**Kick-off: tracked humanoid upper-body robot**

Technical colleges and robotics clubs want a robot that students can drive at open days and take apart in lessons. We'll build a radio-controlled upper body on tracks: two arms with five-fingered hands, and a head with a camera.

**What it has to do**
- Hold 3 kg in each hand with the arm straight and level.
- Reach at least 550 mm from shoulder to fingertip, and work over a 750 mm table.
- Drive at 0.4 m/s or more, turn on the spot, and cross 15 mm door sills.
- Stay upright on a 1 in 20 ramp when it brakes with both loaded arms held out in front.
- Run for five hours on a charge, from a 24 V supply.
- Take commands and send live pictures over 100 m in the open.

**Limits**
- Height 1,060 mm overall, with everything fitted.
- Mass 30 kg, so that two people can lift it.
- Base within 600 x 450 mm, the floor of the colleges' transport trolley.

**Safety and use**
- Dry indoor use. People will rest a hand on the base, with up to 200 N.
- A standing adult must be able to hit an emergency stop from behind. Tracks and arms must stop, and a held object mustn't be dropped.
- Students must be able to change a finger or the battery with ordinary hand tools. College workshops have a drill press, a small lathe and a manual mill, so a broken structural piece should be one that they could copy.

**Volume and cost**
Thirty a year, built to order. It's a premium product: function and repair come before cost, but the yearly number has to carry any tooling.

**Means**
We're a small machine builder with sheet-metal, machining, printing, welding and assembly shops. Outside firms offer casting, moulding, extrusion, forging, gears, springs, coating, circuit boards and catalogue drives.

## Design

The load that sizes this robot is 3 kg at the end of a level arm. I put the shoulder 808 mm above the floor, with 248 mm to the elbow, 199 mm to the wrist and 209 mm to the longest fingertip. That gives 656 mm of reach. The load sits in the palm, 533 mm from the shoulder, and asks 3 x 9.81 x 0.533 = 15.7 N m. The arm itself weighs about 5 kg and brings the shoulder to an estimated 26 N m. The elbow and the upper-arm yaw see about 11.4 N m, and the wrist 3.3 N m.

**Eight arm drives in one case**

I buy 24 V geared servos with encoder and CAN driver. All eight share one case, in two ratings: 32 N m (45 peak) for shoulder pitch and roll, and 15 N m (24 peak) for yaw and elbow.

The simplest arm would hang on the servos' own 10 mm square outputs. With the arm out sideways, the moment at the pitch bearing is 26 N m plus 80 N x 0.119 m, about 36 N m. On a 10 mm square that is 216 MPa in bending. The 45 N m peak adds 216 MPa in shear, and together they make about 430 MPa, near the yield of C45. So the square only turns the joint, and separate bearings carry it.

Pitch and yaw use a milled housing with two 6805 bearings 33 mm apart on a hollow C45 spindle. The inner bearing takes 36 / 0.033 = 1.1 kN and the outer about 1.2 kN, against a static rating near 2.6 kN. The 25 mm journal sees 24 MPa. Two 4 mm dowels on a 19 mm circle carry the torque, at 45 / 0.019 = 2.4 kN each.

Loaded arms straight behind the robot would leave it no margin on the ramp. Two dogs on the end of each pitch housing therefore meet one on the shoulder block, and stop the arm 10 degrees behind and 100 in front. At the 45 N m peak a dog takes 45 / 0.021 = 2.1 kN, which is about 160 MPa in bending, and 6061-T6 yields near 270. Only one pair of dogs meets at a time, 41.5 mm from the inner bearing, so the spindle is also pushed sideways: the outer bearing then sees 2.1 x 41.5 / 33 = 2.6 kN besides the arm's weight. Together they exceed its static rating, so the block needs a second dog opposite the first, which makes the push a couple; it isn't in the model yet. Until then, after a hard run into the stop the bearing is to be checked for rough running. The yaw uses the same housing, but there its dogs meet nothing.

Roll and elbow are forks. The servo lies between two bearing plates, and the neighbouring link is screwed to a steel hub on each side.

**Hands too small for their motors**

A micro servo is 32 mm long over its ears, and the middle finger segment is 27 mm long. Servos in the finger joints don't fit, and fifteen of them would weigh down the end of the arm. I put five in each palm instead. Each winds one cord on a 10 mm drum, and torsion springs open the finger. Held torque of 0.2 N m gives 40 N in the cord, and at 5.5 mm from the pin that is 0.22 N m, or about 0.15 after friction and springs. The 3 kg therefore has to hang across curled fingers, whose hinges bear it.

The wrist is a standard-size servo (4 N m, 7 peak), with a bearing round its horn and another opposite. Two more servos tilt and pan the head. At 45 degrees the roughly 0.4 kg head asks 0.4 x 9.81 x 0.09 x 0.71 = 0.25 N m, against 1.5 rated.

**Tracks from a belt catalogue**

A moulded track would need its own mould for 60 pieces a year. A double-sided 8M timing belt, 1,200 mm long and 40 wide, drives on its inner teeth and grips on its outer ones. With 46-tooth wheels the wheelbase is (1,200 - 368) / 2 = 416 mm, and the base measures 541 x 408 mm.

Turning on the spot sets the drive. The 39 kg laden robot stands on four wheels, 275 mm from the middle and 208 mm ahead or behind. Friction in a steady turn acts in line with the middle, so at a coefficient of 1 each belt pulls 39 x 9.81 / 2 x 208 / 275 = 145 N, or 8.5 N m at the wheel's 58.6 mm pitch radius. With belt losses I estimate 9.5, and the gear motor gives 8 N m at 460 degrees a second, which is 0.47 m/s, and 15 at peak.

The idler's bearing block slides in a slot. Run 14 mm forward, it lets the endless belt over the wheel flanges, and an M6 screw draws it back. The flanges are pressed on, and the wheel's edge is rolled into a chamfer in each, against the belt's side thrust.

**Keeping it on its feet**

The arms pull forward, so weight goes to the rear. The 3.5 kg battery lies 180 mm behind the middle, which moves the laden centre of mass back 16 mm compared with a central battery. The rear wall is 6 mm steel at 0.95 kg, and gives about 5 mm more than a 3 mm aluminium one. I estimate that the robot tips at 10 degrees with both loaded arms in front. The ramp takes 2.9 degrees of that, and braking at 0.8 m/s2 another 4.7.

The column is a 60 x 50 x 3 tube. Two loaded arms put 52 N m into it, about 6 MPa across the section with the cable port. The torso is two 6 mm plates, 96 mm apart between centres. An arm held out sideways puts 38 N m into its plate, and alone the plate would see 143 MPa at the waist. A web and a top plate tie the pair, which then carries most of it as push and pull of about 400 N.

**Making thirty**

Moulded armour would need a tool for every shape. I fold it from 5052 sheet, 1 mm thick, or 1.5 for the long pieces, which must survive tumbling; the flat forearm panels are 2 mm. Brackets, floor, decks and front wall are laser-cut from the same alloy, with screw holes on flat faces; the side walls and torso plates are laser-cut from 6061. Bearing plates, housings, palms and fingers are milled from 6061, with bores and pockets open to the cutter. Shafts and hubs are turned from C45. A college could saw, drill, mill or turn the plainer structural pieces.

**Power, cables and stopping**

The 24 V, 23 Ah pack holds 552 Wh, so five hours allow an average of 110 W. All peaks together come to 52 A, under the 60 A fuse. Supplies rise through the column. One sleeve follows each arm, with a 60 mm loop behind the elbow that takes up the yaw. Both aerials stand outside the metal skin.

The stop button stands behind the waist, 630 mm above the floor. The tracks ramp down at once. After 1 s, contactors cut tracks and arms, and the controller cuts the neck and holds the wrists still. A dead wrist could tip a held object out, so wrists and fingers stay live. Without brakes, a resistor across the arm motors slows the fall: 3 kg in a level arm sinks at an estimated 10 degrees a second.

**Building and mending it**

Bearings and shafts are pressed together on the bench. The chassis comes first, then wheels and belts, column, torso, head, arms and hands, with cables laid before their covers. The battery slides out once four screws free the rear wall, and spare lead lies ahead of it for that. A finger is held by two M3 screws under the hand cover, and its cord is untied at the tip.

**Against the brief**

- 3 kg per hand: to be tested. The estimated loads lie under every rating, but shoulder and wrist need a bench trial of lasting torque. By friction alone a hand keeps only about 1.5 kg for long, so anything heavier must hang across the curled fingers, which is to be tried too.
- Reach: met, 656 mm against 550.
- 750 mm table: met; the level forearm's underside is 755 mm up. The elbow's motor and cable loop hang lower, but stay behind the tracks' front ends and so short of the table.
- Speed: met by the motor's rating, 0.47 m/s against 0.4.
- Turning on the spot: to be tested; it takes more than the rated torque, 9.5 N m of the 15 at peak. How long the motor may give that has to be worked out from its maker's data; too short a time asks for a stronger motor.
- Sills: there are 24 mm under the floor's screw heads; climbing is to be tested.
- Ramp: 7.5 degrees used of an estimated 10; to be tested. With loaded arms straight behind, the limit would also be about 7.5. The shoulders' stops end that swing at 10 degrees, where the arms pull back with only sin 10 = 0.17 of the moment.
- 24 V: met. Five hours: to be tested.
- Radio and pictures over 100 m: to be tested.
- Height: met, 1,057 mm of 1,060 to the top of the video aerial; the crown is at 1,022. With the shoulders at 830 mm the aerial would stand 19 mm over the limit, so the column is 22 mm shorter than that would take. Straight arms still hang 27 mm clear of the belts.
- Mass: missed, at about 33 kg. Steel-geared servos and the rear ballast are the price of arm strength and balance. Will the buyer lift it without its battery and the rear wall that comes off first, at 33 - 3.5 - 0.95 = 28.6 kg? That leaves 1.4 kg for brakes and belt guards, which are to be weighed.
- Base: met, 541 x 408 mm within 600 x 450.
- Hand on the base: missed at the belts. 200 N in the middle of the 3 mm front lid gives about 52 MPa, which it bears, as 5052-H32 yields near 190; its free rear edge is to be tested. The bare belts stand 26 mm above the deck, give 10 mm at only 15 N and can draw fingers in. They need guards that carry the hand, in the 27 mm under the hanging arms.
- Emergency stop: missed in part. It's within reach (ISO 13850 asks for 600 to 1,700 mm above the floor), ramps the tracks down and keeps the grip, but the arms are cut and the wrists stilled only after 1 s, and a loaded arm then sinks. Whether the unpowered tracks hold on a ramp is to be tested. The arms must halt at once on servos with holding brakes that a hand can release to free someone, and the wrists must hold still from the same moment. Behind each shoulder pitch motor the torso has only 6 mm to spare, so the fit of such servos is to be checked; tracks that creep need a brake too weak to tip it.
- Hand-tool repair: met for fingers and battery. Pressed bearings and rolled wheel flanges are bench jobs.
- Pieces that a college could copy: missed in part. Flat plates and plain blocks are within its machines, but the toothed wheels need an indexing head and a form cutter, the dogs of the shoulder stops a rotary table, and the square holes in spindles and hubs and the drive shafts' keyways a broach. Would spares of these do for the buyer?
- Thirty a year: no piece needs a mould or die of its own.
- Cost: not costed.

This is still to be done, and the model that follows has none of it; 1, 2 and 4 hold up its release.

1. Pick the arm drives, check their fit and mass, then redo the tipping sum.
2. Try the ramp and agree the lift.
3. Agree the spares.
4. Draw the second stop dogs and the belt guards.

Apart from the shoulders' pitch, the arm joints have no hard stops, so the controller alone keeps them in range. The joints aren't sealed, which suits dry rooms only.

design.py (build123d, millimetres) builds the pieces and their assembly, and ends with product, the parts list, where each made piece names the folder of its shop programs. Its other words: bodies: what moves as one, the first standing still; joins: how the copies of a body hold; joints: a tree, each at 0 in the pose drawn; stops: copies that meet at the end of a range; couples: gears, screws, belts and cables; rolls: how it runs on the floor; springs: their two ends; cables: drawn only; order: each copy with the way it comes from, and how far; show: about six seconds of the product at work; along: threaded on before the wire is fixed; yearly: how many are made in a year; spec: the ratings, loads, sizes and flows of such a product; drives: what moves each axis; tools: tool points with their payload; tolerances: datums, sizes and fits that matter, by piece. Part 1 of 4:

FILE: design.py
import math
from contextlib import contextmanager
from itertools import product as grid

from build123d import *

# The robot faces -x. Arms are described for the right side (+y); sizes of a link count from its own joint.

# ---- Skeleton
WHEELBASE = 416
AXLE_Z = 62.6  # the belt's outer radius
SHOULDER_Z, ARM_Y = 808, 194
UPPER_ARM, FOREARM = 248, 199
TILT_Z, NECK = 880, 44  # the pan face lies NECK above the tilt axis
POSE = {"left": (1, 1), "right": (2, -1)}  # degrees of yaw about z, and of the elbow above level

# ---- Sheet and screws
SKIN = 1  # armour
SHELL = 1.5  # the long armour (head shell, shields, skirt), which must be stiff enough to tumble
STRAP = 2  # light brackets
PLATE = 3  # deck and side plates
SEAM = 0.5  # from each edge to the middle of an open seam
PITCH = {2: 0.4, 2.5: 0.45, 3: 0.5, 4: 0.7, 5: 0.8, 6: 1}
CLEAR = {2: 2.4, 2.5: 2.9, 3: 3.4, 4: 4.5, 5: 5.5, 6: 6.6}
SINK = {3: 6, 4: 7.6, 5: 9.5, 6: 11}  # counterbores for cap heads
CONE = 2.24  # a countersunk head's diameter, in thread diameters; ISO 10642
PILOT, TAPPING = 1.7, 2.2  # sheet-metal screws
LEAD_IN = 0.5
EDGE_BREAK = 0.3  # milled round the chassis plates and the foot; the other cut sheet is tumbled
SEAT_PRESS = 0.02  # bearing seats are N7; journals are js6, a light press in a ring whose bore lies under its size
DOWEL, DOWEL_L = 4, 12
DOWEL_TIGHT, DOWEL_SLIP, DOWEL_DEPTH = DOWEL - 0.02, DOWEL + 0.05, DOWEL_L / 2 + 1

X, Y, Z = Vector(1, 0, 0), Vector(0, 1, 0), Vector(0, 0, 1)
UP = (Align.CENTER, Align.CENTER, Align.MIN)
DOWN = (Align.CENTER, Align.CENTER, Align.MAX)


def pm(*sizes):
    """Each size with both signs."""
    return [s * v for v in sizes for s in (-1, 1)]


def polar(circle, count, start=45):
    return [(circle / 2 * math.cos(a), circle / 2 * math.sin(a)) for a in (math.radians(start + 360 * k / count) for k in range(count))]


def on_z(z, points):
    return [(x, y, z) for x, y in points]


def block(xs, ys, zs, mode=Mode.ADD):
    with Locations((sum(xs) / 2, sum(ys) / 2, sum(zs) / 2)):
        Box(abs(xs[1] - xs[0]), abs(ys[1] - ys[0]), abs(zs[1] - zs[0]), mode=mode)


def outline(corners, radius=0, plane=Plane.XY):
    """A sketch of straight sides with rounded corners."""
    with BuildSketch(plane) as sketch:
        Polygon(*corners, align=None)
        if radius:
            fillet(sketch.vertices(), radius)
    return sketch.sketch


def pocket(xs, ys, z, depth, radius):
    """A rectangular pocket, down from z."""
    extrude(outline([(xs[0], ys[0]), (xs[1], ys[0]), (xs[1], ys[1]), (xs[0], ys[1])], radius, Plane.XY.offset(z)), depth, dir=-Z, mode=Mode.SUBTRACT)


def drilled(mouths, d, depth, normal=Z):
    """Holes that start at the mouths, in a face that looks along normal."""
    with Locations(*[Plane(p, z_dir=normal).location for p in mouths]):
        Cylinder(d / 2, depth, align=DOWN, mode=Mode.SUBTRACT)


def tapped(mouths, size, depth, normal=Z):
    """Blind threads; the core hole goes two pitches further."""
    drilled(mouths, size, depth, normal)
    drilled(mouths, size - PITCH[size], depth + 2 * PITCH[size], normal)


def reamed(mouths, d, normal=Z):
    """Blind dowel holes; the drill goes a little further than the reamer."""
    drilled(mouths, d, DOWEL_DEPTH, normal)
    drilled(mouths, DOWEL - 0.2, DOWEL_DEPTH + 0.6, normal)


def counterbored(mouths, size, depth, sink, normal=Z):
    drilled(mouths, CLEAR[size], depth, normal)
    drilled(mouths, SINK[size], sink, normal)


def countersunk(mouths, size, depth):
    drilled(mouths, CLEAR[size], depth)
    with Locations(*mouths):
        Cone(size / 2, CONE * size / 2, (CONE - 1) * size / 2, align=DOWN, mode=Mode.SUBTRACT)


def seat(mouth, ring, depth, normal=Z):
    """A bearing's bored seat with its lead-in."""
    d = ring - SEAT_PRESS
    drilled([mouth], d, depth, normal)
    with Locations(Plane(mouth, z_dir=normal).location):
        Cone(d / 2 - LEAD_IN, d / 2 + LEAD_IN, 2 * LEAD_IN, align=DOWN, mode=Mode.SUBTRACT)


def turned(profile, mode=Mode.ADD):
    """Revolves (diameter, z) corners about z."""
    revolve(outline([(d / 2, z) for d, z in profile], plane=Plane.XZ), Axis.Z, mode=mode)


# ---- Folded sheet
def flip(p, axis=1):
    return tuple(-v if k == axis else v for k, v in enumerate(p))


def on_side(p, s):
    """A point or direction of the right side, on the side s."""
    return tuple(p) if s > 0 else flip(p)


def whole(*half, axis=1):
    """A symmetric facet from the corners of one half, starting at its fold."""
    return [flip(half[0], axis), *half, *(flip(p, axis) for p in half[:0:-1])]


def both(*facets, axis=1):
    return [*facets, *([flip(p, axis) for p in f] for f in facets)]


def normal_of(facet):
    corners = [Vector(p) for p in facet]
    return sum((a.cross(b) for a, b in zip(corners, corners[1:] + corners[:1])), Vector()).normalized()


def lying(facet, x=None, y=None, z=None):
    """The point in a facet's plane that has the two given coordinates."""
    n, given = tuple(normal_of(facet)), (x, y, z)
    k = given.index(None)
    rest = sum(n[i] * (facet[0][i] - v) for i, v in enumerate(given) if i != k)
    return tuple(facet[0][k] + rest / n[k] if i == k else v for i, v in enumerate(given))


def facing(facet, way):
    n = normal_of(facet)
    return n if n.dot(way) > 0 else -n


def pierce(facet, way, points, d, t=SKIN):
    """Holes square to a facet, whose outer face looks toward way."""
    n = facing(facet, way)
    drilled([Vector(p) + n * 0.1 for p in points], d, t + 0.2, n)


def slits(facet, way, middles, along, length, width=SKIN):
    n = facing(facet, way)
    with BuildSketch(*[Plane(p, along, n) for p in middles]) as sketch:
        SlotOverall(length, width)
    extrude(sketch.sketch, 2 * SHELL, both=True, mode=Mode.SUBTRACT)


def vent(facet, way, middles, along, length):
    """Three slits, the middle one shorter."""
    slits(facet, way, middles[::2], along, length)
    slits(facet, way, middles[1:2], along, length - 8)


def folded(out, *facets, t=SKIN, r=SKIN):
    """Adds a folded sheet. A facet lists the corners of its outer face; the first looks toward out, and each
    further one is folded from an earlier one along its own first edge. Other edges that meet are open seams."""
    rings = [[Vector(p) for p in f] for f in facets]
    sides = lambda k: list(zip(rings[k], rings[k][1:] + rings[k][:1]))

    def shared(a, b, c, d):
        e = (b - a).normalized()
        lo, hi = sorted(((c - a).dot(e), (d - a).dot(e)))
        return max((c - a).cross(e).length, (d - a).cross(e).length) < 1e-4 and min(hi, (b - a).length) - max(lo, 0) > 1

    if normal_of(rings[0]).dot(out) < 0:
        rings[0].reverse()
    folds = []
    for k in range(1, len(rings)):
        j, i = next((j, i) for j in range(k) for i, side in enumerate(sides(j)) if shared(*side, *rings[k][:2]))
        e = (sides(j)[i][1] - sides(j)[i][0]).normalized()
        if (rings[k][1] - rings[k][0]).dot(e) > 0:
            rings[k] = [rings[k][1], rings[k][0], *rings[k][:1:-1]]
        folds.append((j, i, k, e))
    normals = [normal_of(ring) for ring in rings]
    turn = lambda j, k, e: math.atan2(normals[j].cross(normals[k]).dot(e), normals[j].dot(normals[k]))

    # each edge steps back: by the bend's set-back, or by half a seam
    back = {}
    for j, i, k, e in folds:
        back[j, i] = back[k, 0] = (r + t * (turn(j, k, e) > 0)) * math.tan(abs(turn(j, k, e)) / 2)
    bent = set(back)
    for j, k in grid(range(len(rings)), repeat=2):
        for i, (a, b) in enumerate(sides(j)):
            if j != k and (j, i) not in bent and any(shared(a, b, *side) for side in sides(k)):
                back[j, i] = SEAM + t * math.tan(max(turn(j, k, (b - a).normalized()), 0) / 2)
    flats = []
    for k, n in enumerate(normals):
        inward = [n.cross((b - a).normalized()) for a, b in sides(k)]
        flats.append([])
        for i, p in enumerate(rings[k]):
            u, v, du, dv = inward[i - 1], inward[i], back.get((k, (i - 1) % len(inward)), 0), back.get((k, i), 0)
            c = u.dot(v)
            flats[k].append(p + (u * (du - c * dv) + v * (dv - c * du)) / (1 - c * c))

    # bends, with a relief where two of them meet
    def reach(k, i, e):
        ends = []
        for corner, other, beside in ((i, i + 1, i - 1), (i + 1, i, i + 1)):
            p, q = flats[k][corner % len(flats[k])], flats[k][other % len(flats[k])]
            ends.append((p + (q - p).normalized() * (1.2 * t * ((k, beside % len(flats[k])) in bent))).dot(e))
        return sorted(ends)

    marks, solids = {}, []
    for j, i, k, e in folds:
        (a, b), (c, d), angle, n = reach(j, i, e), reach(k, 0, e), turn(j, k, e), normals[j]
        for key, p in (((k, 0), flats[k][0]), ((j, i), flats[j][i])):
            ends = [p + e * (s - p.dot(e)) for s in (max(a, c), min(b, d))]
            marks.setdefault(key, []).extend(ends)
        section = Face(Wire.make_polygon([*ends, ends[1] - n * t, ends[0] - n * t]))
        solids.append(Solid.revolve(section, math.degrees(abs(angle)), Axis(ends[0] - n * (r + t if angle > 0 else -r), e * math.copysign(1, angle))))
    for k, flat in enumerate(flats):
        corners = []
        for i, p in enumerate(flat):
            ends = sorted(marks.get((k, i), []), key=lambda q: (q - p).length)
            near = [q for q in ends + marks.get((k, (i - 1) % len(flat)), []) if (q - p).length < 4 * t]
            corners += ends if near else [p, *ends]
        corners = [p for p, q in zip(corners, corners[1:] + corners[:1]) if (p - q).length > 1e-4]
        solids.append(Solid.extrude(Face(Wire.make_polygon(corners)), normals[k] * -t))
    add(solids)


# ---- Arm servo, and the bearing cartridge that arms and tracks share; z counts from the servo's output face
SERVO_L, SERVO_W, SERVO_T = 50, 54, 26  # head of the gearbox
SERVO_MOTOR_X, SERVO_MOTOR_D, SERVO_MOTOR_L = 52, 36, 48
SERVO_SCREWS = list(grid(pm(20), pm(20)))
SQUARE, SQUARE_L = 10, 12  # the output's drive
BEARING_6805 = (25, 37, 7)
JOURNAL, SEAT, RACE = BEARING_6805
NECK_D, BARREL_D, WEB_BORE = 28, 46, 33
SERVO_PILOT = (27, WEB_BORE - 0.05, 2)  # bore, outside, height: a ring on each face centres a bearing plate on the output's axis
FLANGE_T, INNER_RACE_Z = 10, 4
HOUSING_L, SPINDLE_L = 44, 66
# Dogs on the pitch housing and the shoulder block stop the arm 10 degrees behind and 100 in front. Both sides share them; at the yaw, the housing's meet nothing.
HOUSING_DOG, BLOCK_DOG = (15, 19.2, 8), (20, NECK_D / 2 + 0.5, 20)  # half the angle, inner radius, height
PITCH_BACK = HOUSING_DOG[0] + BLOCK_DOG[0] - 45
CIRCLIP = (23.9, 1.2, 3, 4.4, 4, 4.2, 2)  # DIN 471, 25 mm: groove, thickness, back, lug, its width, gap, plier hole
CIRCLIP_GROOVE = (CIRCLIP[0], INNER_RACE_Z - CIRCLIP[1] - 0.1, INNER_RACE_Z)
SPINDLE_BORE, SPIGOT_H = 10.2, 2
HUB_SCREWS = polar(18, 4)
SPINDLE_DOWELS = polar(19, 2, 0)  # they carry the servo's peak torque
ROLL_SCREWS, ROLL_DOWELS = HUB_SCREWS[::2], HUB_SCREWS[1::2]
SIDE_SCREW_X = 12
PLATE_T = 13  # roll and elbow plates
PLATE_MID = (SERVO_T + PLATE_T) / 2
HUB_L = PLATE_T + 1
HUB_FACE = SERVO_T / 2 + HUB_L
END_GAP = 0.5


def stepped_shaft(length, shoulder, neck=NECK_D):
    """Journal, shoulder and neck, each end with its lead-in."""
    return [(JOURNAL - 2 * LEAD_IN, END_GAP), (JOURNAL, END_GAP + LEAD_IN), (JOURNAL, shoulder), (neck, shoulder), (neck, length - LEAD_IN), (neck - 2 * LEAD_IN, length)]


def shaft_body(profile, bore, groove=None):
    turned([(bore, profile[0][1]), *profile, (bore, profile[-1][1])])
    if groove:
        d, low, high = groove
        turned([(d, low), (d + 4, low), (d + 4, high), (d, high)], Mode.SUBTRACT)


SPINDLE, HUB = stepped_shaft(SPINDLE_L, HOUSING_L), stepped_shaft(HUB_L, PLATE_T)
SQUARE_HOLE = polar((SQUARE + 0.05) * math.sqrt(2), 4, 0)


def make_spindle():
    with BuildPart() as spindle:
        shaft_body(SPINDLE, SPINDLE_BORE, CIRCLIP_GROOVE)
        extrude(outline(SQUARE_HOLE), HUB_L, mode=Mode.SUBTRACT)
        tapped(on_z(SPINDLE_L, HUB_SCREWS), 5, 13)
        reamed(on_z(SPINDLE_L, SPINDLE_DOWELS), DOWEL_TIGHT)
    return spindle.part


def hub_body(screws):
    shaft_body(HUB, SPINDLE_BORE)
    extrude(outline(SQUARE_HOLE), HUB_L, mode=Mode.SUBTRACT)
    drilled(on_z(HUB_L, screws), 5, HUB_L)


def make_hub():  # at the elbow
    with BuildPart() as hub:
        hub_body(HUB_SCREWS)
    return hub.part


def make_roll_hub():
    with BuildPart() as hub:
        hub_body(ROLL_SCREWS)
        drilled(on_z(HUB_L, ROLL_DOWELS), DOWEL_TIGHT, HUB_L)
    return hub.part


def bearing_seats(length):
    drilled([(0, 0, length)], WEB_BORE, length)
    seat((0, 0, length), SEAT, RACE)
    seat((0, 0, 0), SEAT, INNER_RACE_Z + RACE, -Z)


def cartridge(length):
    block(pm(SERVO_L / 2), pm(SERVO_W / 2), (0, FLANGE_T))
    Cylinder(BARREL_D / 2, length, align=UP)
    bearing_seats(length)
    drilled(on_z(FLANGE_T, SERVO_SCREWS), CLEAR[4], FLANGE_T)


def dog(middle, z, half, inside, height):
    """A sector that stands on the face at z, out to the barrel's radius."""
    edge, outside = X.rotate(Axis.Z, middle - half), BARREL_D / 2
    profile = outline([(inside, z), (outside, z), (outside, z + height), (inside, z + height)], plane=Plane((0, 0, 0), edge, edge.cross(Z)))
    revolve(profile, Axis.Z, revolution_arc=2 * half)


def make_spindle_housing():
    with BuildPart() as housing:
        cartridge(HOUSING_L)
        for middle in (45, 225):
            dog(middle, HOUSING_L, *HOUSING_DOG)
        for s in pm(1):
            tapped([(x, s * SERVO_W / 2, FLANGE_T / 2) for x in pm(SIDE_SCREW_X)], 5, 8.2, Y * s)
    return housing.part


def bearing_plate(top):
    block(pm(SERVO_L / 2), (-SERVO_W / 2, top), (0, PLATE_T))
    drilled([(0, 0, PLATE_T)], WEB_BORE, PLATE_T)
    seat((0, 0, PLATE_T), SEAT, RACE)
    counterbored(on_z(PLATE_T, SERVO_SCREWS), 4, PLATE_T, 4.5)


SHIELD_SCREW_Y = 12


def make_roll_plate():
    with BuildPart() as plate:
        bearing_plate(SERVO_W / 2)
        for s in pm(1):
            tapped([(x, s * SERVO_W / 2, PLATE_T / 2) for x in pm(SIDE_SCREW_X)], 4, 8.2, Y * s)
        tapped([(-SERVO_L / 2, y, PLATE_T / 2) for y in pm(SHIELD_SCREW_Y)], 3, 6, -X)
    return plate.part


ELBOW_TOP, BRIDGE_T, BRIDGE_SINK, ELBOW_ROUND = 44, 16, 5, 3
BRIDGE_SCREWS = [(x, ELBOW_TOP - BRIDGE_T / 2 - 1) for x in pm(18)]
YAW_FACE = ELBOW_TOP + SPINDLE_L - UPPER_ARM  # the yaw servo's output face, below the shoulder


def make_elbow_plate():
    with BuildPart() as plate:
        bearing_plate(ELBOW_TOP)
        fillet(plate.edges().filter_by(Axis.X).group_by(Axis.Z)[-1].sort_by(Axis.Y)[-1], ELBOW_ROUND)
        counterbored(on_z(PLATE_T, BRIDGE_SCREWS), 5, PLATE_T, BRIDGE_SINK)
    return plate.part


def spindle_face(thickness):
    """Spigot, dowel holes and screw holes for a spindle that stands on z = 0."""
    Cylinder(SPINDLE_BORE / 2 - 0.1, SPIGOT_H, align=UP)
    reamed(on_z(0, SPINDLE_DOWELS), DOWEL_SLIP)
    counterbored(on_z(-thickness, HUB_SCREWS), 5, thickness, thickness - 10, -Z)


def make_elbow_bridge():  # as thick as the servo between the two plates
    with BuildPart() as bridge:
        block(pm(SERVO_L / 2), pm(SERVO_T / 2), (-BRIDGE_T, 0))
        spindle_face(BRIDGE_T)
        drilled([(x, SERVO_T / 2, z - ELBOW_TOP) for x, z in BRIDGE_SCREWS], 5, SERVO_T, Y)
    return bridge.part


# ---- Chassis; heights count from the axles
WALL_L, WALL_H, WALL_T, WALL_Y = 498, 68, 8, 144  # WALL_Y: the inner face
DECK_L, DECK_W = WALL_L + 2 * PLATE, 2 * (WALL_Y + WALL_T)
DECK_TOP = WALL_H / 2 + PLATE
DECK_SEAM = -68
REAR_T = 6  # the rear wall is steel: with the battery it is the counterweight to the arms
DECK_SCREWS = list(grid(pm(50, 108, 206), pm(WALL_Y + WALL_T / 2)))
CROSS_X, CROSS_ZS, END_ZS = 58, (-19, 0, 19), pm(20)
FOOT_SCREWS = list(grid(pm(CROSS_X), (-46, 0, 46)))
IDLER_L, IDLER_SUNK, IDLER_FLANGE = 39, 27, 12  # the idler block's length; how far it reaches in from the wall
IDLER_SCREWS = list(grid((-22, 14), pm(27)))
IDLER_TRAVEL = (-14, 3)  # forward, the belt passes over the flanges, for which it needs 10
LUG, LUG_SCREWS = (11, 36, 20), [(0, y) for y in pm(12)]
LUG_X, JACK_Y = (WALL_L - LUG[0]) / 2, WALL_Y - IDLER_FLANGE / 2
GROMMET_AT, SWITCH_AT, SWITCH_CUT = (94, 0), (98, 119), (19.4, 13)
START_TABS = [(-7, y) for y in pm(3.5)]  # the main switch's second pole
# The battery lies over the rear axle, against the arms' reach. With the rear wall off, it slides out from under its straps.
BATTERY, STRAP_XS, CHARGE_AT = (134, 220, 60), (140, 204), (-50, -4)
PAD, PAD_GAP, PAD_Y = (22, 25, 3), 2, 45  # foam, squeezed onto the battery's top, front and rear
BATTERY_X = WALL_L / 2 - PAD_GAP - BATTERY[0] / 2
BATTERY_STOP_X, BATTERY_STOP_SCREWS = BATTERY_X - BATTERY[0] / 2 - PAD_GAP, [(-18, y) for y in (-PAD_Y, 0, PAD_Y)]
STRAP_FEET = list(grid(pm(5), pm(BATTERY[1] / 2 + 13)))
MODULES = {"Track driver": (84, 110, 34), "Fuse holder": (84, 44, 34), "Contactor": (64, 40, 40), "Safety relay": (64, 50, 24), "Brake resistor": (50, 22, 16)}
BAY_X = -122  # under the front lid
UNITS = {  # each module's place on the floor
    "driver": ("Track driver", 0, 0),
    "resistor": ("Brake resistor", BAY_X, -122),
    "arms": ("Contactor", BAY_X, -80),
    "tracks": ("Contactor", BAY_X, -28),
    "fuses": ("Fuse holder", BAY_X, 26),
    "relay": ("Safety relay", BAY_X, 88),
}
module_ears = lambda name: [(x, 0) for x in pm(MODULES[name][0] / 2 + 5)]


def make_side_wall():
    with BuildPart() as wall:
        with BuildSketch():
            Rectangle(WALL_L, WALL_H)
            with Locations((-WHEELBASE / 2, 0)):
                Circle(BARREL_D / 2 + 0.2, mode=Mode.SUBTRACT)
            with Locations((WHEELBASE / 2 + sum(IDLER_TRAVEL) / 2, 0)):
                SlotCenterToCenter(IDLER_TRAVEL[1] - IDLER_TRAVEL[0], BARREL_D + 0.4, mode=Mode.SUBTRACT)
        extrude(amount=WALL_T)
        drilled(on_z(WALL_T, [(x - WHEELBASE / 2, y) for x, y in SERVO_SCREWS] + [(LUG_X + x, y) for x, y in LUG_SCREWS] + list(grid(pm(CROSS_X), CROSS_ZS))), CLEAR[4], WALL_T)
        drilled([(WHEELBASE / 2 + x, y, WALL_T) for x, y in IDLER_SCREWS], 5, WALL_T)
        for s in pm(1):
            tapped([(x, s * WALL_H / 2, WALL_T / 2) for x, y in DECK_SCREWS if y > 0], 3, 6, Y * s)
            tapped([(s * WALL_L / 2, z, WALL_T / 2) for z in END_ZS], 3, 7, X * s)
    return wall.part


def make_cross_member():
    with BuildPart() as member:
        with BuildSketch():
            Rectangle(2 * WALL_Y, WALL_H)
            with Locations(*[(x, -6) for x in pm(92)]):
                SlotOverall(56, 28, mode=Mode.SUBTRACT)  # cable ways
        extrude(amount=WALL_T)
        tapped([(y, WALL_H / 2, WALL_T / 2) for x, y in FOOT_SCREWS if x > 0], 5, 12, Y)
        for s in pm(1):
            tapped([(s * WALL_Y, z, WALL_T / 2) for z in CROSS_ZS], 4, 10, X * s)
    return member.part


def end_wall(thickness):
    Box(DECK_W, WALL_H, thickness, align=UP)
    drilled(on_z(thickness, grid(pm(WALL_Y + WALL_T / 2), END_ZS)), CLEAR[3], thickness)


def make_front_wall():
    with BuildPart() as wall:
        end_wall(PLATE)
    return wall.part


def make_rear_wall():
    with BuildPart() as wall:
        end_wall(REAR_T)
        drilled([(y, 0, REAR_T) for y in pm(JACK_Y)], SINK[6], REAR_T)  # the tension screws' heads
        drilled([(*CHARGE_AT, REAR_T)], 20, REAR_T)  # the charger's plug goes into the battery here
    return wall.part


def deck_plate(start, end):
    extrude(outline([(start, -DECK_W / 2), (end, -DECK_W / 2), (end, DECK_W / 2), (start, DECK_W / 2)], 1.5), PLATE)
    drilled(on_z(PLATE, [p for p in DECK_SCREWS if start < p[0] < end]), CLEAR[3], PLATE)


def make_floor():
    with BuildPart() as floor:
        deck_plate(*pm(DECK_L / 2))
        drilled([(x + u, v, PLATE) for x in STRAP_XS for u, v in STRAP_FEET], 3, PLATE)
        drilled([(BATTERY_STOP_X + u, v, PLATE) for u, v in BATTERY_STOP_SCREWS], 3, PLATE)
        drilled([(x + u, y + v, PLATE) for name, x, y in UNITS.values() for u, v in module_ears(name)], 3, PLATE)
    return floor.part


def make_deck():
    with BuildPart() as deck:
        deck_plate(DECK_SEAM + SEAM, DECK_L / 2)
        drilled(on_z(PLATE, FOOT_SCREWS), CLEAR[5], PLATE)
        drilled([(*GROMMET_AT, PLATE)], GROMMET[0], PLATE)
        with Locations(SWITCH_AT):
            Box(*SWITCH_CUT, PLATE, align=UP, mode=Mode.SUBTRACT)
    return deck.part


def make_front_lid():
    with BuildPart() as lid:
        deck_plate(-DECK_L / 2, DECK_SEAM - SEAM)
    return lid.part


def make_battery_strap():
    y, top = BATTERY[1] / 2 + STRAP + 1, BATTERY[2] + PAD_GAP + STRAP
    with BuildPart() as strap:
        folded(Z, whole((11, y, top), (-11, y, top)), *both(
            whole((11, y, top), (11, y, STRAP), axis=0), whole((11, y, STRAP), (11, y + 17, STRAP), axis=0)), t=STRAP, r=STRAP)
        drilled(on_z(STRAP, STRAP_FEET), CLEAR[3], STRAP)
    return strap.part


def make_battery_stop():
    y = PAD_Y + 15
    with BuildPart() as angle:
        folded(X, whole((0, y, 0), (0, y, 45)), whole((0, y, 0), (-26, y, 0)), t=PLATE, r=4)
        drilled(on_z(PLATE, BATTERY_STOP_SCREWS), CLEAR[3], PLATE)
    return angle.part


# ---- Tracks: double-sided HTD 8M belts; z counts outward from a wheel's inner face
BELT_PITCH, BELT_W, WHEEL_TEETH = 8, 40, 46
BELT_LAND, BELT_TOOTH, BELT_ROUND = 0.7, 3.3, 2.45  # half the web's thickness; a tooth's height and radius
PITCH_R = WHEEL_TEETH * BELT_PITCH / (2 * math.pi)
WHEEL_Y, WHEEL_W, RIM_D, RIM_T, RIM_SEAT = 157, 47, 121, 2.5, 102
RIM_LIP, ROLLER_TRACK_D, ROLLER_TRACK_W = 0.6, 100, 1  # a rolled lip holds each flange against the belt's side thrust in a turn
TIP_D = round(2 * (PITCH_R - BELT_LAND), 1)
GROOVE_R, GROOVE_DEPTH, TIP_ROUND = 2.63, 3.6, 1  # ISO 13050, H8M
GROOVE_X, TIP_X = TIP_D / 2 - GROOVE_DEPTH + GROOVE_R, TIP_D / 2 - TIP_ROUND  # where the centres of the two arcs lie
TIP_ANGLE = math.degrees(math.acos((TIP_X**2 + GROOVE_X**2 - (GROOVE_R + TIP_ROUND) ** 2) / (2 * TIP_X * GROOVE_X)))
WHEEL_OUTSIDE = [(RIM_SEAT - 2 * LEAD_IN, 0), (RIM_SEAT, LEAD_IN), (RIM_SEAT, RIM_T), (TIP_D, RIM_T), (TIP_D, WHEEL_W - RIM_T), (RIM_SEAT, WHEEL_W - RIM_T), (RIM_SEAT, WHEEL_W - LEAD_IN), (RIM_SEAT - 2 * LEAD_IN, WHEEL_W)]
WHEEL_CORE = WHEEL_OUTSIDE[:2] + WHEEL_OUTSIDE[-2:]
DRIVE_HOUSING_L, DRIVE_SHAFT_L = 30, 35
DRIVE_FACE = WALL_Y - FLANGE_T  # the gear motor's face
DRIVE_SEAT = DRIVE_FACE + DRIVE_SHAFT_L - WHEEL_Y
DRIVE_WEB, IDLER_WEB, IDLER_SEAT = 19, 9, 2
DRIVE_DISH = [(97, WHEEL_W), (92, 39), (38, 23), (34, 23), (34, DRIVE_WEB), (10, DRIVE_WEB)]
HOLLOW_D, HOLLOW_Z, HOLLOW_RINGS = 96, 8, ((40, 19.5), (68, 28))  # the drive wheel's back is turned out, and milled deeper outside each diameter
DRIVE_BACK = [(HOLLOW_D, 0), (HOLLOW_D, HOLLOW_Z), (NECK_D + 1, HOLLOW_Z), (NECK_D, HOLLOW_Z + LEAD_IN), (NECK_D, DRIVE_SEAT), (10, DRIVE_SEAT)]
IDLER_SHAFT_D, MOTOR_SHAFT_D, KEY, KEY_L = 12, 12, 4, 16
IDLER_DISH = [(97, WHEEL_W), (88, 30), (24, IDLER_WEB), (IDLER_SHAFT_D, IDLER_WEB)]
IDLER_BACK = [(80, 0), (80, IDLER_SEAT), (IDLER_SHAFT_D + 2 * LEAD_IN, IDLER_SEAT), (IDLER_SHAFT_D, IDLER_SEAT + LEAD_IN)]  # room for the idler block
WHEEL_SCREWS = polar(19, 4)
KEYWAY_TO = MOTOR_SHAFT_D / 2 + 1.8  # DIN 6885


def wheel_teeth():
    """Round grooves and round tips; one groove lies on the x axis."""
    rim, ray = TIP_D / 2, lambda r, angle: (X * r).rotate(Axis.Z, angle)
    with BuildSketch(Plane.XY.offset(RIM_T)) as teeth:
        with BuildLine():
            for k in range(WHEEL_TEETH):
                a, b = (360 * n / WHEEL_TEETH for n in (k, k + 1))
                flanks = [ray(GROOVE_X, a) + (ray(TIP_X, a + u) - ray(GROOVE_X, a)).normalized() * GROOVE_R for u in pm(TIP_ANGLE)]
                RadiusArc(ray(rim, a - TIP_ANGLE), flanks[0], -TIP_ROUND)
                ThreePointArc(flanks[0], ray(rim - GROOVE_DEPTH, a), flanks[1])
                RadiusArc(flanks[1], ray(rim, a + TIP_ANGLE), -TIP_ROUND)
                RadiusArc(ray(rim, a + TIP_ANGLE), ray(rim, b - TIP_ANGLE), -rim)
        make_face()
        Circle(RIM_SEAT / 2 - 1, mode=Mode.SUBTRACT)
    extrude(teeth.sketch, WHEEL_W - 2 * RIM_T, dir=Z)


def roll_lips():
    """With both flanges pressed on, a vee roller swages the wheel's edges out into their chamfers."""
    for z, s in ((0, 1), (WHEEL_W, -1)):
        root, edge = z + s * RIM_LIP, RIM_SEAT - 2 * LEAD_IN
        turned([(edge, z), (RIM_SEAT + 2 * RIM_LIP, z), (RIM_SEAT, root), (edge, root)])
        turned([(ROLLER_TRACK_D - ROLLER_TRACK_W, z), (ROLLER_TRACK_D + ROLLER_TRACK_W, z), (ROLLER_TRACK_D, root)], Mode.SUBTRACT)


def make_drive_wheel(rolled=True):
    with BuildPart() as wheel:
        turned(WHEEL_CORE + DRIVE_DISH + DRIVE_BACK[::-1])
        for d, z in HOLLOW_RINGS:
            turned([(d, 0), (HOLLOW_D, 0), (HOLLOW_D, z), (d, z)], Mode.SUBTRACT)
        drilled(on_z(DRIVE_WEB, WHEEL_SCREWS), CLEAR[4], DRIVE_WEB - DRIVE_SEAT)
        wheel_teeth()
        if rolled:
            roll_lips()
    return wheel.part


def make_idler_wheel(rolled=True):
    with BuildPart() as wheel:
        turned(WHEEL_CORE + IDLER_DISH + IDLER_BACK[::-1])
        wheel_teeth()
        if rolled:
            roll_lips()
    return wheel.part


RIM_BORE = RIM_SEAT - 0.1  # pressed on
RIM_CHAMFER = [(RIM_SEAT + 2 * RIM_LIP, RIM_T), (RIM_BORE, RIM_T - RIM_LIP)]


def make_wheel_flange():
    with BuildPart() as flange:
        turned([(RIM_BORE, 0), (RIM_D, 0), (RIM_D, RIM_T), *RIM_CHAMFER])
    return flange.part


def make_drive_housing():
    with BuildPart() as housing:
        cartridge(DRIVE_HOUSING_L)
    return housing.part


DRIVE_SHAFT = stepped_shaft(DRIVE_SHAFT_L, DRIVE_HOUSING_L, NECK_D - 0.05)  # the neck centres the wheel


def make_drive_shaft():
    with BuildPart() as shaft:
        shaft_body(DRIVE_SHAFT, MOTOR_SHAFT_D, CIRCLIP_GROOVE)
        block((0, KEYWAY_TO), pm(KEY / 2), (0, DRIVE_SHAFT_L), Mode.SUBTRACT)
        tapped(on_z(DRIVE_SHAFT_L, WHEEL_SCREWS), 4, 11)
    return shaft.part


IDLER_COLLAR = IDLER_SUNK + WHEEL_Y + IDLER_SEAT - WALL_Y  # the wheel's seat; z counts from the block's inner end
IDLER_END = IDLER_COLLAR + IDLER_WEB - IDLER_SEAT - END_GAP
IDLER_SHAFT = stepped_shaft(IDLER_COLLAR, IDLER_L) + [(IDLER_SHAFT_D - 0.02, IDLER_COLLAR), (IDLER_SHAFT_D - 0.02, IDLER_END - LEAD_IN), (IDLER_SHAFT_D - 1, IDLER_END)]


def make_idler_shaft():
    with BuildPart() as shaft:
        shaft_body(IDLER_SHAFT, 0, CIRCLIP_GROOVE)
        tapped([(0, 0, IDLER_END)], 6, 16)
    return shaft.part


def make_idler_block():  # its barrel slides in the wall's slot; four screws clamp its flange from inside
    flange, notch, y = Plane.XY.offset(IDLER_SUNK - IDLER_FLANGE), 25, WALL_H / 2 - 1
    half = [(-31, y), (34, y), (34, LUG[1] / 2 + 2), (notch, LUG[1] / 2 + 2)]
    with BuildPart() as carrier:
        Cylinder(BARREL_D / 2, IDLER_L, align=UP)
        extrude(outline(half + [(u, -v) for u, v in half[::-1]], 4.2, flange), IDLER_FLANGE, dir=Z)
        with BuildSketch(flange):
            with Locations(*[(u - sum(IDLER_TRAVEL) / 2, v) for u, v in IDLER_SCREWS]):
                SlotCenterToCenter(IDLER_TRAVEL[1] - IDLER_TRAVEL[0], CLEAR[5])
        extrude(amount=IDLER_FLANGE, mode=Mode.SUBTRACT)
        bearing_seats(IDLER_L)
        drilled([(notch, 0, IDLER_SUNK - IDLER_FLANGE / 2)], 6, notch, X)
    return carrier.part


def make_tension_lug():  # its screw draws the idler block back until 15 N press the belt's upper run in by 10 (150 N in each run)
    with BuildPart() as lug:
        Box(*LUG, align=DOWN)
        tapped(on_z(0, LUG_SCREWS), 4, 10)
        drilled([(LUG[0] / 2, 0, -IDLER_FLANGE / 2)], CLEAR[6], LUG[0], X)
    return lug.part


# ---- Column and torso frame; heights of the torso count from the shoulder axis
COLUMN, COLUMN_WALL = (60, 50), 3
PLUG = tuple(v - 2 * COLUMN_WALL - 0.4 for v in COLUMN)
FOOT, FOOT_PLUG_H = (132, 112, 12), 26
PLUG_SCREWS, FOOT_SIDE_Z, FOOT_SIDE_X = list(grid(pm(19), pm(14))), 12, 9
COLUMN_FOOT = AXLE_Z + DECK_TOP + FOOT[2]
WAIST_TOP, WAIST_H, WAIST_ZS, WAIST_T = -144, 76, (-209, -185, -156), 20
TRIM_SCREWS = list(grid(pm(11), WAIST_ZS))  # they hold only the skirt and the pelvis guard
WAIST_ROWS = (-203, -166)
WAIST_SCREWS, WAIST_DOWELS = list(grid(pm(18), WAIST_ROWS)), list(grid([0], WAIST_ROWS))  # under the armour
PLUG_EAR, PLUG_RELIEF = 4, 5.2  # the waist plug hangs on the column's end
COLUMN_TOP = WAIST_TOP - PLUG_EAR
COLUMN_L = SHOULDER_Z + COLUMN_TOP - COLUMN_FOOT
STOP_X, STOP_Z, STOP_W, PANEL_HOLE = 75, -178, 42, 16.2  # the stop button, 630 above the floor behind the waist
STOP_SCREWS = [(y, -212) for y in pm(12)]
CABLE_PORT_Z = 42
TORSO_X, TORSO_Y, TORSO_T = 25, COLUMN[1] / 2 + WAIST_T, 6  # half the width at the waist; the inner face
TOP_Z, TOP_T, TOP_SCREW_X = 36, 8, 18
WEB_X, WEB_H, WEB_ZS = -34, 48, pm(19)
PANEL_X, PANEL_ZS = 15, (-77, -125)
BOARD, BOARD_Z, BOARD_HOLES, BOARD_POST = (96, 62, 1.6), -109, list(grid(pm(19), pm(25))), 6
BOARD_PLUGS = {"supply": (0, -26), "arm bus": (6.5, 26), "track bus": (-6.5, 26), "serial": (-16, 5), "debug": (16, 5), "stop": (-37, -26.5)}
SERVO_PORTS = [(x, 7.2 * k + 3) for x in pm(41) for k in range(-3, 4)]  # in each row five fingers, then two more: the wrists' in one row, and in the other the neck's, which the stop button cuts
CHEST_TOP_SCREWS = [(-36, y) for y in pm(16)]
COLLAR_POST, COLLAR_POSTS = 12, list(grid(pm(21), pm(30)))
NECK_FOOT_SCREWS = list(grid(pm(20), pm(9)))
RECEIVER_HOLES = 13


def make_foot():
    with BuildPart() as foot:
        with BuildSketch() as plan:
            Rectangle(*FOOT[:2])
            chamfer(plan.vertices(), 7)
        extrude(amount=FOOT[2])
        drilled(on_z(FOOT[2], FOOT_SCREWS), CLEAR[5], FOOT[2])
        counterbored(on_z(0, PLUG_SCREWS), 6, FOOT[2], 6.5, -Z)
    return foot.part


def make_foot_plug():
    with BuildPart() as piece:
        with BuildSketch():
            RectangleRounded(*PLUG, 3)
        extrude(amount=FOOT_PLUG_H)
        tapped(on_z(0, PLUG_SCREWS), 6, 16, -Z)
        for s in pm(1):
            tapped([(x, s * PLUG[1] / 2, FOOT_SIDE_Z) for x in pm(FOOT_SIDE_X)], 5, 10.5, Y * s)
            tapped([(s * PLUG[0] / 2, 0, FOOT_SIDE_Z)], 5, 10.5, X * s)
    return piece.part


def make_waist_plug():
    x, low = PLUG[0] / 2, WAIST_TOP - WAIST_H
    half = [(x - 1, low), (x, low + 2), (x, COLUMN_TOP), (COLUMN[0] / 2, COLUMN_TOP), (COLUMN[0] / 2, WAIST_TOP)]
    with BuildPart() as piece:
        with BuildSketch(Plane.XZ):
            Polygon(*half, *[(-u, z) for u, z in half[::-1]], align=None)
            with Locations(*[(u, COLUMN_TOP - PLUG_RELIEF) for u in pm(x)]):
                Circle(PLUG_RELIEF, mode=Mode.SUBTRACT)
        extrude(amount=PLUG[1] / 2, both=True)
        drilled([(0, 0, WAIST_TOP)], 20, WAIST_H)  # cable way
        tapped([(x, *p) for p in STOP_SCREWS], 4, 11, X)
        for s in pm(1):
            tapped([(u, s * PLUG[1] / 2, z) for u, z in WAIST_SCREWS], 5, 12.5, Y * s)
    return piece.part


def make_column():
    with BuildPart() as column:
        with BuildSketch():
            Rectangle(*COLUMN)
            Rectangle(*(v - 2 * COLUMN_WALL for v in COLUMN), mode=Mode.SUBTRACT)
        extrude(amount=COLUMN_L)
        for s in pm(1):
            drilled([(x, s * COLUMN[1] / 2, FOOT_SIDE_Z) for x in pm(FOOT_SIDE_X)], CLEAR[5], COLUMN_WALL, Y * s)
            drilled([(s * COLUMN[0] / 2, 0, FOOT_SIDE_Z)], CLEAR[5], COLUMN_WALL, X * s)
            drilled([(x, s * COLUMN[1] / 2, COLUMN_L + z - COLUMN_TOP) for x, z in WAIST_SCREWS], CLEAR[5], COLUMN_WALL, Y * s)
        drilled([(COLUMN[0] / 2, y, COLUMN_L + z - COLUMN_TOP) for y, z in STOP_SCREWS], CLEAR[4], COLUMN_WALL, X)
        drilled([(COLUMN[0] / 2, 0, CABLE_PORT_Z)], GROMMET[0], COLUMN_WALL, X)
    return column.part


def make_waist_spacer():
    with BuildPart() as spacer:
        block(pm(TORSO_X), (WAIST_TOP - WAIST_H, WAIST_TOP), (0, WAIST_T))
        drilled(on_z(WAIST_T, WAIST_SCREWS), CLEAR[5], WAIST_T)
        reamed(on_z(WAIST_T, WAIST_DOWELS), DOWEL_TIGHT)
        drilled([(0, sum(WAIST_ROWS) / 2, WAIST_T)], 25, WAIST_T)
    return spacer.part


def make_stop_bracket():
    x, y, step = COLUMN[0] / 2 + PLATE, STOP_W / 2, STOP_Z - STOP_W / 2
    with BuildPart() as bracket:
        folded(X, whole((STOP_X, y, step), (STOP_X, y, step + STOP_W)), whole((STOP_X, y, step), (x, y, step)), whole((x, y, step), (x, y, step - 22)), t=PLATE, r=4)
        drilled([(STOP_X, 0, STOP_Z)], PANEL_HOLE, PLATE, X)
        drilled([(x, *p) for p in STOP_SCREWS], CLEAR[4], PLATE, X)
    return bracket.part


def make_torso_plate():
    half = [(TORSO_X, -230), (TORSO_X, -62), (40, -40), (40, 30), (31, TOP_Z + 2)]
    with BuildPart() as plate:
        extrude(outline(half + [(-x, z) for x, z in half[::-1]], 3), TORSO_T)
        drilled([(0, 0, TORSO_T)], BARREL_D + 0.4, TORSO_T)
        drilled(on_z(TORSO_T, SERVO_SCREWS + [(x, TOP_Z - TOP_T / 2) for x in pm(TOP_SCREW_X)] + list(grid(pm(WEB_X), WEB_ZS))), CLEAR[4], TORSO_T)
        countersunk(on_z(TORSO_T, WAIST_SCREWS), 5, TORSO_T)
        drilled(on_z(TORSO_T, WAIST_DOWELS), DOWEL_TIGHT, TORSO_T)
        drilled(on_z(TORSO_T, TRIM_SCREWS), 4, TORSO_T)
        drilled(on_z(TORSO_T, list(grid(pm(PANEL_X), PANEL_ZS)) + [(x, BOARD_Z + z) for x, z in BOARD_HOLES]), 3, TORSO_T)
    return plate.part


def make_torso_web():  # it keeps the torso plates square under an arm held out sideways
    with BuildPart() as web:
        Box(2 * TORSO_Y, WEB_H, TOP_T, align=UP)
        for s in pm(1):
            tapped([(s * TORSO_Y, z, TOP_T / 2) for z in WEB_ZS], 4, 11.5, X * s)
    return web.part


def make_top_plate():
    half = [(28, TORSO_Y), (-28, TORSO_Y), (-28, 25), (-42, 23)]
    with BuildPart() as plate:
        extrude(outline(half + [(x, -y) for x, y in half[::-1]], 1), TOP_T)
        drilled(on_z(TOP_T, CHEST_TOP_SCREWS + COLLAR_POSTS + NECK_FOOT_SCREWS), 3, TOP_T)
        for s in pm(1):
            tapped([(x, s * TORSO_Y, TOP_T / 2) for x in pm(TOP_SCREW_X)], 4, 8, Y * s)
    return plate.part


def make_controller_board():
    with BuildPart() as board:
        with BuildSketch():
            RectangleRounded(*BOARD[:2], 2)
        extrude(amount=BOARD[2])
        drilled(on_z(BOARD[2], BOARD_HOLES), 3.2, BOARD[2])
    return board.part


# ---- Shoulder and upper arm, about the roll axis
PITCH_FACE = TORSO_Y - FLANGE_T
BLOCK_Y, BLOCK_T, LEG_H, LEG_T = PITCH_FACE + SPINDLE_L, 16, 48, 6
LEG_SCREWS, LEG_DOWELS = ([(BLOCK_Y + BLOCK_T / 2 - ARM_Y, z) for z in pm(half)] for half in (10, 19))
HOOD_SCREWS = [(x, 18) for x in pm(8)]
CAP_POST, CAP_POSTS = 25, (-31, 0)
SHIELD_POST, SHIELD_POST_Z = 12, -164
BICEPS_SCREWS = [(-20, -72), (-20, -106)]
CHEEK_TOP_SCREWS = list(grid(pm(PLATE_MID), pm(SIDE_SCREW_X)))
CHEEK_LOW_SCREWS = [(x, YAW_FACE - FLANGE_T / 2) for x in pm(SIDE_SCREW_X)]


def make_shoulder_block():
    with BuildPart() as piece:
        block(pm(HUB_FACE), pm(LEG_H / 2), (-BLOCK_T, 0))
        spindle_face(BLOCK_T)
        dog(270, 0, *BLOCK_DOG)
        tapped(on_z(-BLOCK_T, HOOD_SCREWS), 3, 6, -Z)
        for s in pm(1):
            tapped([(s * HUB_FACE, z, -BLOCK_T / 2) for _, z in LEG_SCREWS], 5, 11.5, X * s)
            reamed([(s * HUB_FACE, z, -BLOCK_T / 2) for _, z in LEG_DOWELS], DOWEL_TIGHT, X * s)
    return piece.part


def make_shoulder_leg():
    with BuildPart() as leg:
        with BuildSketch():
            Circle(LEG_H / 2)
            Rectangle(ARM_Y - BLOCK_Y, LEG_H, align=(Align.MAX, Align.CENTER))
        extrude(amount=LEG_T)
        drilled(on_z(LEG_T, ROLL_SCREWS + LEG_SCREWS), CLEAR[5], LEG_T)
        drilled(on_z(LEG_T, ROLL_DOWELS + LEG_DOWELS), DOWEL_SLIP, LEG_T)
        drilled([(y, 0, LEG_T) for y in CAP_POSTS], 3, LEG_T)
    return leg.part


def make_arm_cheek():
    half = [(9, SHIELD_POST_Z - 6), (SERVO_T / 2 + PLATE_T, YAW_FACE - FLANGE_T), (SERVO_T / 2 + PLATE_T, SERVO_L / 2)]
    with BuildPart() as cheek:
        extrude(outline(half + [(-x, z) for x, z in half[::-1]], 2), PLATE)
        pocket(pm(11), (-106, -74), PLATE, PLATE, 6)  # reaches the servo plugs
        drilled(on_z(PLATE, CHEEK_TOP_SCREWS), CLEAR[4], PLATE)
        drilled(on_z(PLATE, CHEEK_LOW_SCREWS), CLEAR[5], PLATE)
        drilled(on_z(PLATE, BICEPS_SCREWS + [(0, SHIELD_POST_Z)]), 3, PLATE)
    return cheek.part


# ---- Forearm, about the elbow axis
CUFF_X, CUFF_T, CUFF_ZS, TONGUE = -136, 13, (-21, 28), (13, 28)
CUFF_SCREWS, CUFF_TOP_SCREWS = [(-130, 13), (-130, -15)], [(-130, y) for y in pm(18)]
PANEL_SCREW, FOREARM_R = (-27, -2), 21
WRIST_SCREWS = {size: [(CUFF_X - TONGUE[0] / 2, z) for z in zs] for size, zs in ((4, (17, -3)), (3, (-15,)))}
SLEEVE_WAY = (12, -24)  # diameter and height of the groove for the hand's leads


def make_forearm_plate():
    r = FOREARM_R
    with BuildPart() as plate:
        with BuildSketch():
            Polygon((0, r), (CUFF_X, r), (CUFF_X, -r), (-124, -r), (-122, -11), (-88, -r), (0, -r), align=None)
            Circle(r)
            with Locations((-74, 2)):
                SlotOverall(70, 16, mode=Mode.SUBTRACT)
        extrude(amount=PLATE)
        drilled(on_z(PLATE, HUB_SCREWS), CLEAR[5], PLATE)
        drilled(on_z(PLATE, CUFF_SCREWS), CLEAR[4], PLATE)
        drilled(on_z(PLATE, [PANEL_SCREW]), 3, PLATE)
    return plate.part


def make_forearm_block():
    with BuildPart() as piece:
        block((CUFF_X, CUFF_X + CUFF_T), pm(HUB_FACE), CUFF_ZS)
        block((CUFF_X - TONGUE[0], CUFF_X), pm(TONGUE[1] / 2), CUFF_ZS)
        extrude(outline([(-15, -13), (15, -13), (15, 24), (-15, 24)], 6.2, Plane.YZ.offset(CUFF_X + CUFF_T)), 9, dir=-X, mode=Mode.SUBTRACT)
        drilled([(CUFF_X + CUFF_T, 0, SLEEVE_WAY[1])], SLEEVE_WAY[0], CUFF_T + TONGUE[0], X)
        for size, holes in WRIST_SCREWS.items():
            drilled([(x, TONGUE[1] / 2, z) for x, z in holes], size, TONGUE[1], Y)
        tapped(on_z(CUFF_ZS[1], CUFF_TOP_SCREWS), 3, 6)
        for s in pm(1):
            tapped([(x, s * HUB_FACE, z) for x, z in CUFF_SCREWS], 4, 8.2, Y * s)
    return piece.part


# ---- Wrist and hand, about the wrist axis; +y is the back of the right hand
STANDARD = dict(length=40.4, width=20, ears=54.5, holes=49.5, up=10, down=26.7, axis=10.1, ear=2.5)  # hobby servo, standard size
MICRO = dict(length=22.8, width=12.2, ears=32.3, holes=27.8, up=6.8, down=15.9, axis=6.1, ear=2.5)  # hobby servo, micro size
ear_xs = lambda kind: [kind["length"] / 2 - kind["axis"] + x for x in pm(kind["holes"] / 2)]  # the long end lies toward +x
case_xs = lambda kind, play=0: (-kind["axis"] - play, kind["length"] - kind["axis"] + play)
EAR_SCREWS = list(grid(ear_xs(STANDARD), pm(5)))
HORN_D, HORN_TOP, HORN_SCREWS = 20, 19, polar(14, 4)
WRIST_W, WRIST_ZS, WRIST_LEDGE, WRIST_PORT_X, WRIST_BAY = 40, (-20, 28), 14, 10, 27.4
BEARING_6704, BEARING_624 = (20, 27, 4), (4, 13, 5)
WRIST_CAP_ZS, WRIST_CAP_END, WRIST_CAP_BOSS = (24.5, 30), 49, 35
WRIST_RACE_TOP = WRIST_LEDGE + HORN_TOP - END_GAP
WRIST_CAP_SCREWS = [(15, y) for y in pm(16.5)] + [(43, y) for y in pm(13)]
WRIST_FOOT = WRIST_ZS[0] - 1
YOKE_X, YOKE_W, YOKE_LOW = -30, 26, WRIST_FOOT - 1  # the lower ear stands clear: its bearing finds its height before the retaining compound sets
YOKE_SEAT = BEARING_624[1] + 0.04
YOKE_SCREWS = list(grid(pm(7), (-7, 17)))
HAND_Z = -5
PALM_H, PALM_YS, PALM_LEDGE, PALM_FRONT, PALM_BEVEL = 90, (-19, 14), -1, -106, 8
PALM_PAD, PALM_PAD_X, FINGER_PAD = (40, 84, 1), -76, (11, 14, 1)  # black rubber
FINGER_Y, FINGER_PITCH = 6, 23
FINGERS = {"index": (1.5, 0), "middle": (0.5, 0), "ring": (-0.5, 2), "little": (-1.5, 5)}  # row, and how far it stands back
FINGER_SERVO_X, FINGER_SERVO_PITCH = -79.5, 20
DRUM_R, DRUM_Z, CORD = 5, 13.3, 1  # the cord's radius and height on a finger servo, and its thickness

THUMB_X, THUMB_Z, THUMB_SERVO_Z, THUMB_BEND, THUMB_RISE = -46, FINGERS["index"][0] * FINGER_PITCH, 4, 24, 17
THUMB_SCREWS = [(6, z) for z in pm(4)]  # from under the thumb's pin
COVER_SCREW_XS, COVER_SCREW_Y = (-54, -76), 8
FINGER_T, FINGER_H, TONGUE_H, TONGUE_R, PIN = 15, 16, 11, 5, 3
SHOULDER_GAP, FORK_END, FORK_BACK = 8, 7, 6.2
KNUCKLE_L, KNUCKLE_H, KNUCKLE_YS, KNUCKLE_SEAT = 23, 18, (-9, 10), 9
KNUCKLE_SCREWS = [(4 - KNUCKLE_L, z) for z in pm(5.5)]  # under the hand cover
SEGMENTS, BENDS, PAD_XS = (34, 27, 28), (90, 60, 30), (17.5, 13, 13)  # of each segment: its length, how far it bends, the middle of its pad
CORD_Y, CORD_HOLE, KNOT_X, KNOT_Z = -5.5, 2.1, 15, 2
CORD_WAY = [(-KNUCKLE_L, PALM_LEDGE + DRUM_Z - FINGER_Y + 0.9, 0), (-SHOULDER_GAP, CORD_Y - 0.7, 0)]  # through a knuckle; it begins in the drum's plane
SPOT_D, SPOT_DEPTH = 3, 1.4  # a stub drill's spot, in which the long drill starts true
THUMB_CORD = SHOULDER_GAP * math.sin(math.radians(THUMB_BEND)) + CORD_Y * math.cos(math.radians(THUMB_BEND))  # from under the thumb's pin
GUIDE_XS, GUIDE_ZS, GUIDE_TOP, GUIDE_R = (-53, -44.5), (25, THUMB_Z - 1.5), PALM_LEDGE + DRUM_Z - CORD / 2, 3  # the thumb's cord turns over this post
PIN_RUN, PIN_TIGHT = PIN + 0.05, PIN - 0.02
# One cord closes a finger, and a torsion spring at each joint opens it. All three press with 24 N mm when it is straight, more than its weight asks;
# they are stiffer toward the tip, so that a free finger curls as 3 : 2 : 1, and a finger that meets something curls on round it.
SPRING_WIRE, SPRING_R, SPRING_BOSS, SPRING_ZS = 0.8, 4, 6.6, (-1, 5)
SPRINGS = {"Knuckle spring": (7, 58), "Middle spring": (5, 42), "Tip spring": (3, 25)}  # turns, and degrees of preload
SPRING_LEGS, SPRING_RISE = (6.4, 7.5), 15  # the fixed leg lies under a rib, the other rises to the fork's back
LEAF_Z, RIB_X = SPRING_ZS[0] - SPRING_WIRE / 2 - 0.1, -4.6


def make_wrist_housing():
    rear, y = CUFF_X + FOREARM, WRIST_W / 2
    with BuildPart() as housing:
        extrude(outline([(rear, -y), (rear, y), (-12, y), (-20, 12), (-20, -12), (-12, -y)], plane=Plane.XY.offset(WRIST_ZS[0])), WRIST_ZS[1] - WRIST_ZS[0], dir=Z)
        block((-20, WRIST_CAP_END + END_GAP), pm(y), (WRIST_CAP_ZS[0], WRIST_ZS[1]), Mode.SUBTRACT)
        block((-20, 4), pm(y), (WRIST_LEDGE, WRIST_ZS[1]), Mode.SUBTRACT)
        pocket((-6, 38), pm(WRIST_BAY / 2), WRIST_ZS[1], WRIST_ZS[1] - WRIST_LEDGE, 4.2)
        pocket(case_xs(STANDARD, 0.3), pm(WRIST_BAY / 2), WRIST_LEDGE, STANDARD["down"] + 0.3, 4.2)
        pocket((WRIST_PORT_X, case_xs(STANDARD, 0.3)[1]), pm(WRIST_BAY / 2), WRIST_LEDGE, WRIST_LEDGE - WRIST_ZS[0], 4.2)  # leads come in here, and rise on both sides of the servo
        block((rear - TONGUE[0] - END_GAP, rear), pm(TONGUE[1] / 2 + 0.05), WRIST_ZS, Mode.SUBTRACT)
        with Locations((0, 0, WRIST_ZS[0])):
            Cylinder(3.4, WRIST_ZS[0] - WRIST_FOOT, align=DOWN)  # bears on the inner ring
        drilled([(0, 0, WRIST_FOOT)], 4, 10, -Z)
        tapped(on_z(WRIST_LEDGE, EAR_SCREWS), 3, 7)
        tapped(on_z(WRIST_CAP_ZS[0], WRIST_CAP_SCREWS), 3, 7)
        for size, holes in WRIST_SCREWS.items():
            drilled([(x + FOREARM, y, z) for x, z in holes], CLEAR[size], WRIST_W, Y)
    return housing.part


def make_wrist_cap():  # its bearing takes the hand's weight and moment off the servo's shaft
    (low, top), y = WRIST_CAP_ZS, WRIST_W / 2
    with BuildPart() as cap:
        with BuildSketch(Plane.XY.offset(low)):
            Circle(y)
            Rectangle(WRIST_CAP_END, WRIST_W, align=(Align.MIN, Align.CENTER))
        extrude(amount=top - low)
        with Locations((0, 0, top)):
            Cylinder(WRIST_CAP_BOSS / 2, WRIST_RACE_TOP - top, align=UP)
        drilled([(0, 0, WRIST_RACE_TOP)], 24, WRIST_RACE_TOP - low)
        seat((0, 0, WRIST_RACE_TOP), *BEARING_6704[1:])
        counterbored(on_z(top, WRIST_CAP_SCREWS), 3, top - low, 3)
    return cap.part


def make_wrist_yoke():
    y, top, low = YOKE_W / 2, WRIST_LEDGE + HORN_TOP + PLATE, YOKE_LOW - PLATE
    with BuildPart() as yoke:
        folded(-X, whole((YOKE_X, y, top), (YOKE_X, y, low)), *[whole((YOKE_X, y, z), (0, y, z)) for z in (top, low)], t=PLATE, r=4)
        with Locations((0, 0, top), (0, 0, YOKE_LOW)):
            Cylinder(y, PLATE, align=DOWN)
        drilled(on_z(top, HORN_SCREWS), CLEAR[3], PLATE)
        drilled([(0, 0, YOKE_LOW)], YOKE_SEAT, PLATE)
        drilled([(YOKE_X, *p) for p in YOKE_SCREWS], CLEAR[3], PLATE, -X)
    return yoke.part


def make_right_palm():
    z, (face, back) = PALM_H / 2, PALM_YS
    across = lambda y: Plane((0, y, 0), X, -Y)  # sketches in x and z
    hollow = lambda xs, zs, y, radius, depth: extrude(outline([(xs[0], zs[0]), (xs[1], zs[0]), (xs[1], zs[1]), (xs[0], zs[1])], radius, across(y)), depth, dir=-Y, mode=Mode.SUBTRACT)
    steps = [(PALM_FRONT + lag, max(min((row + k) * FINGER_PITCH, z), -z)) for row, lag in FINGERS.values() for k in (0.5, -0.5)]
    front, bed = [steps[0], *steps[3:]], FINGER_Y + KNUCKLE_YS[0]
    with BuildPart() as palm:
        extrude(outline([(YOKE_X, z), *front, (YOKE_X - 10, -z), (YOKE_X, 10 - z)], plane=across(back)), back - face, dir=-Y)
        extrude(outline([(-36, z - 3), (PALM_FRONT, z - 3), (PALM_FRONT, 3 - z), (-42, 3 - z), (-36, 9 - z)], 4, across(back)), back - PALM_LEDGE, dir=-Y, mode=Mode.SUBTRACT)
        block((PALM_FRONT, -91), (PALM_LEDGE, back), pm(z), Mode.SUBTRACT)
        block(GUIDE_XS, (PALM_LEDGE, GUIDE_TOP), GUIDE_ZS)
        fillet(palm.edges().filter_by(Axis.X).sort_by_distance((sum(GUIDE_XS) / 2, GUIDE_TOP, GUIDE_ZS[1]))[0], GUIDE_R)
        (a, b), (c, d) = case_xs(MICRO, 0.3), pm(9.5)
        hollow((FINGER_SERVO_X + a, FINGER_SERVO_X + b), pm(40), PALM_LEDGE, 3.2, MICRO["down"] + 0.3)
        hollow((THUMB_X + c, THUMB_X + d), (THUMB_SERVO_Z - b, THUMB_SERVO_Z - a), PALM_LEDGE, 3.2, MICRO["down"] + 0.3)
        extrude(outline([(PALM_FRONT, face), (PALM_FRONT + PALM_BEVEL, face), (PALM_FRONT, face + PALM_BEVEL)]), z, both=True, mode=Mode.SUBTRACT)
        tapped([(FINGER_SERVO_X + x, PALM_LEDGE, row * FINGER_SERVO_PITCH) for row, lag in FINGERS.values() for x in ear_xs(MICRO)]
               + [(THUMB_X, PALM_LEDGE, THUMB_SERVO_Z - x) for x in ear_xs(MICRO)], 2, 4.5, Y)
        for row, lag in FINGERS.values():  # each knuckle lies against a step
            step, half = PALM_FRONT + lag + KNUCKLE_SEAT, KNUCKLE_H / 2 + 3.2
            hollow((PALM_FRONT - 5, step), [row * FINGER_PITCH + v for v in (-half - 5 * (row < -1), half + 5 * (row > 1))], PALM_LEDGE, 3.2, PALM_LEDGE - bed)
            tapped([(step - KNUCKLE_L - x, bed, row * FINGER_PITCH + v) for x, v in KNUCKLE_SCREWS], 3, 7.5, Y)
        drilled([(THUMB_X + x, face, THUMB_Z + v) for x, v in THUMB_SCREWS], CLEAR[3], PALM_LEDGE - face, -Y)
        drilled([(THUMB_X + THUMB_CORD, face, THUMB_Z)], 2.5, PALM_LEDGE - face, -Y)
        for y, h in YOKE_SCREWS:
            tapped([(YOKE_X, y, h - HAND_Z)], 3, 6.5, X)
        for s in pm(1):
            drilled([(x, COVER_SCREW_Y, s * z) for x in COVER_SCREW_XS], 2, 4, Z * s)
    return palm.part
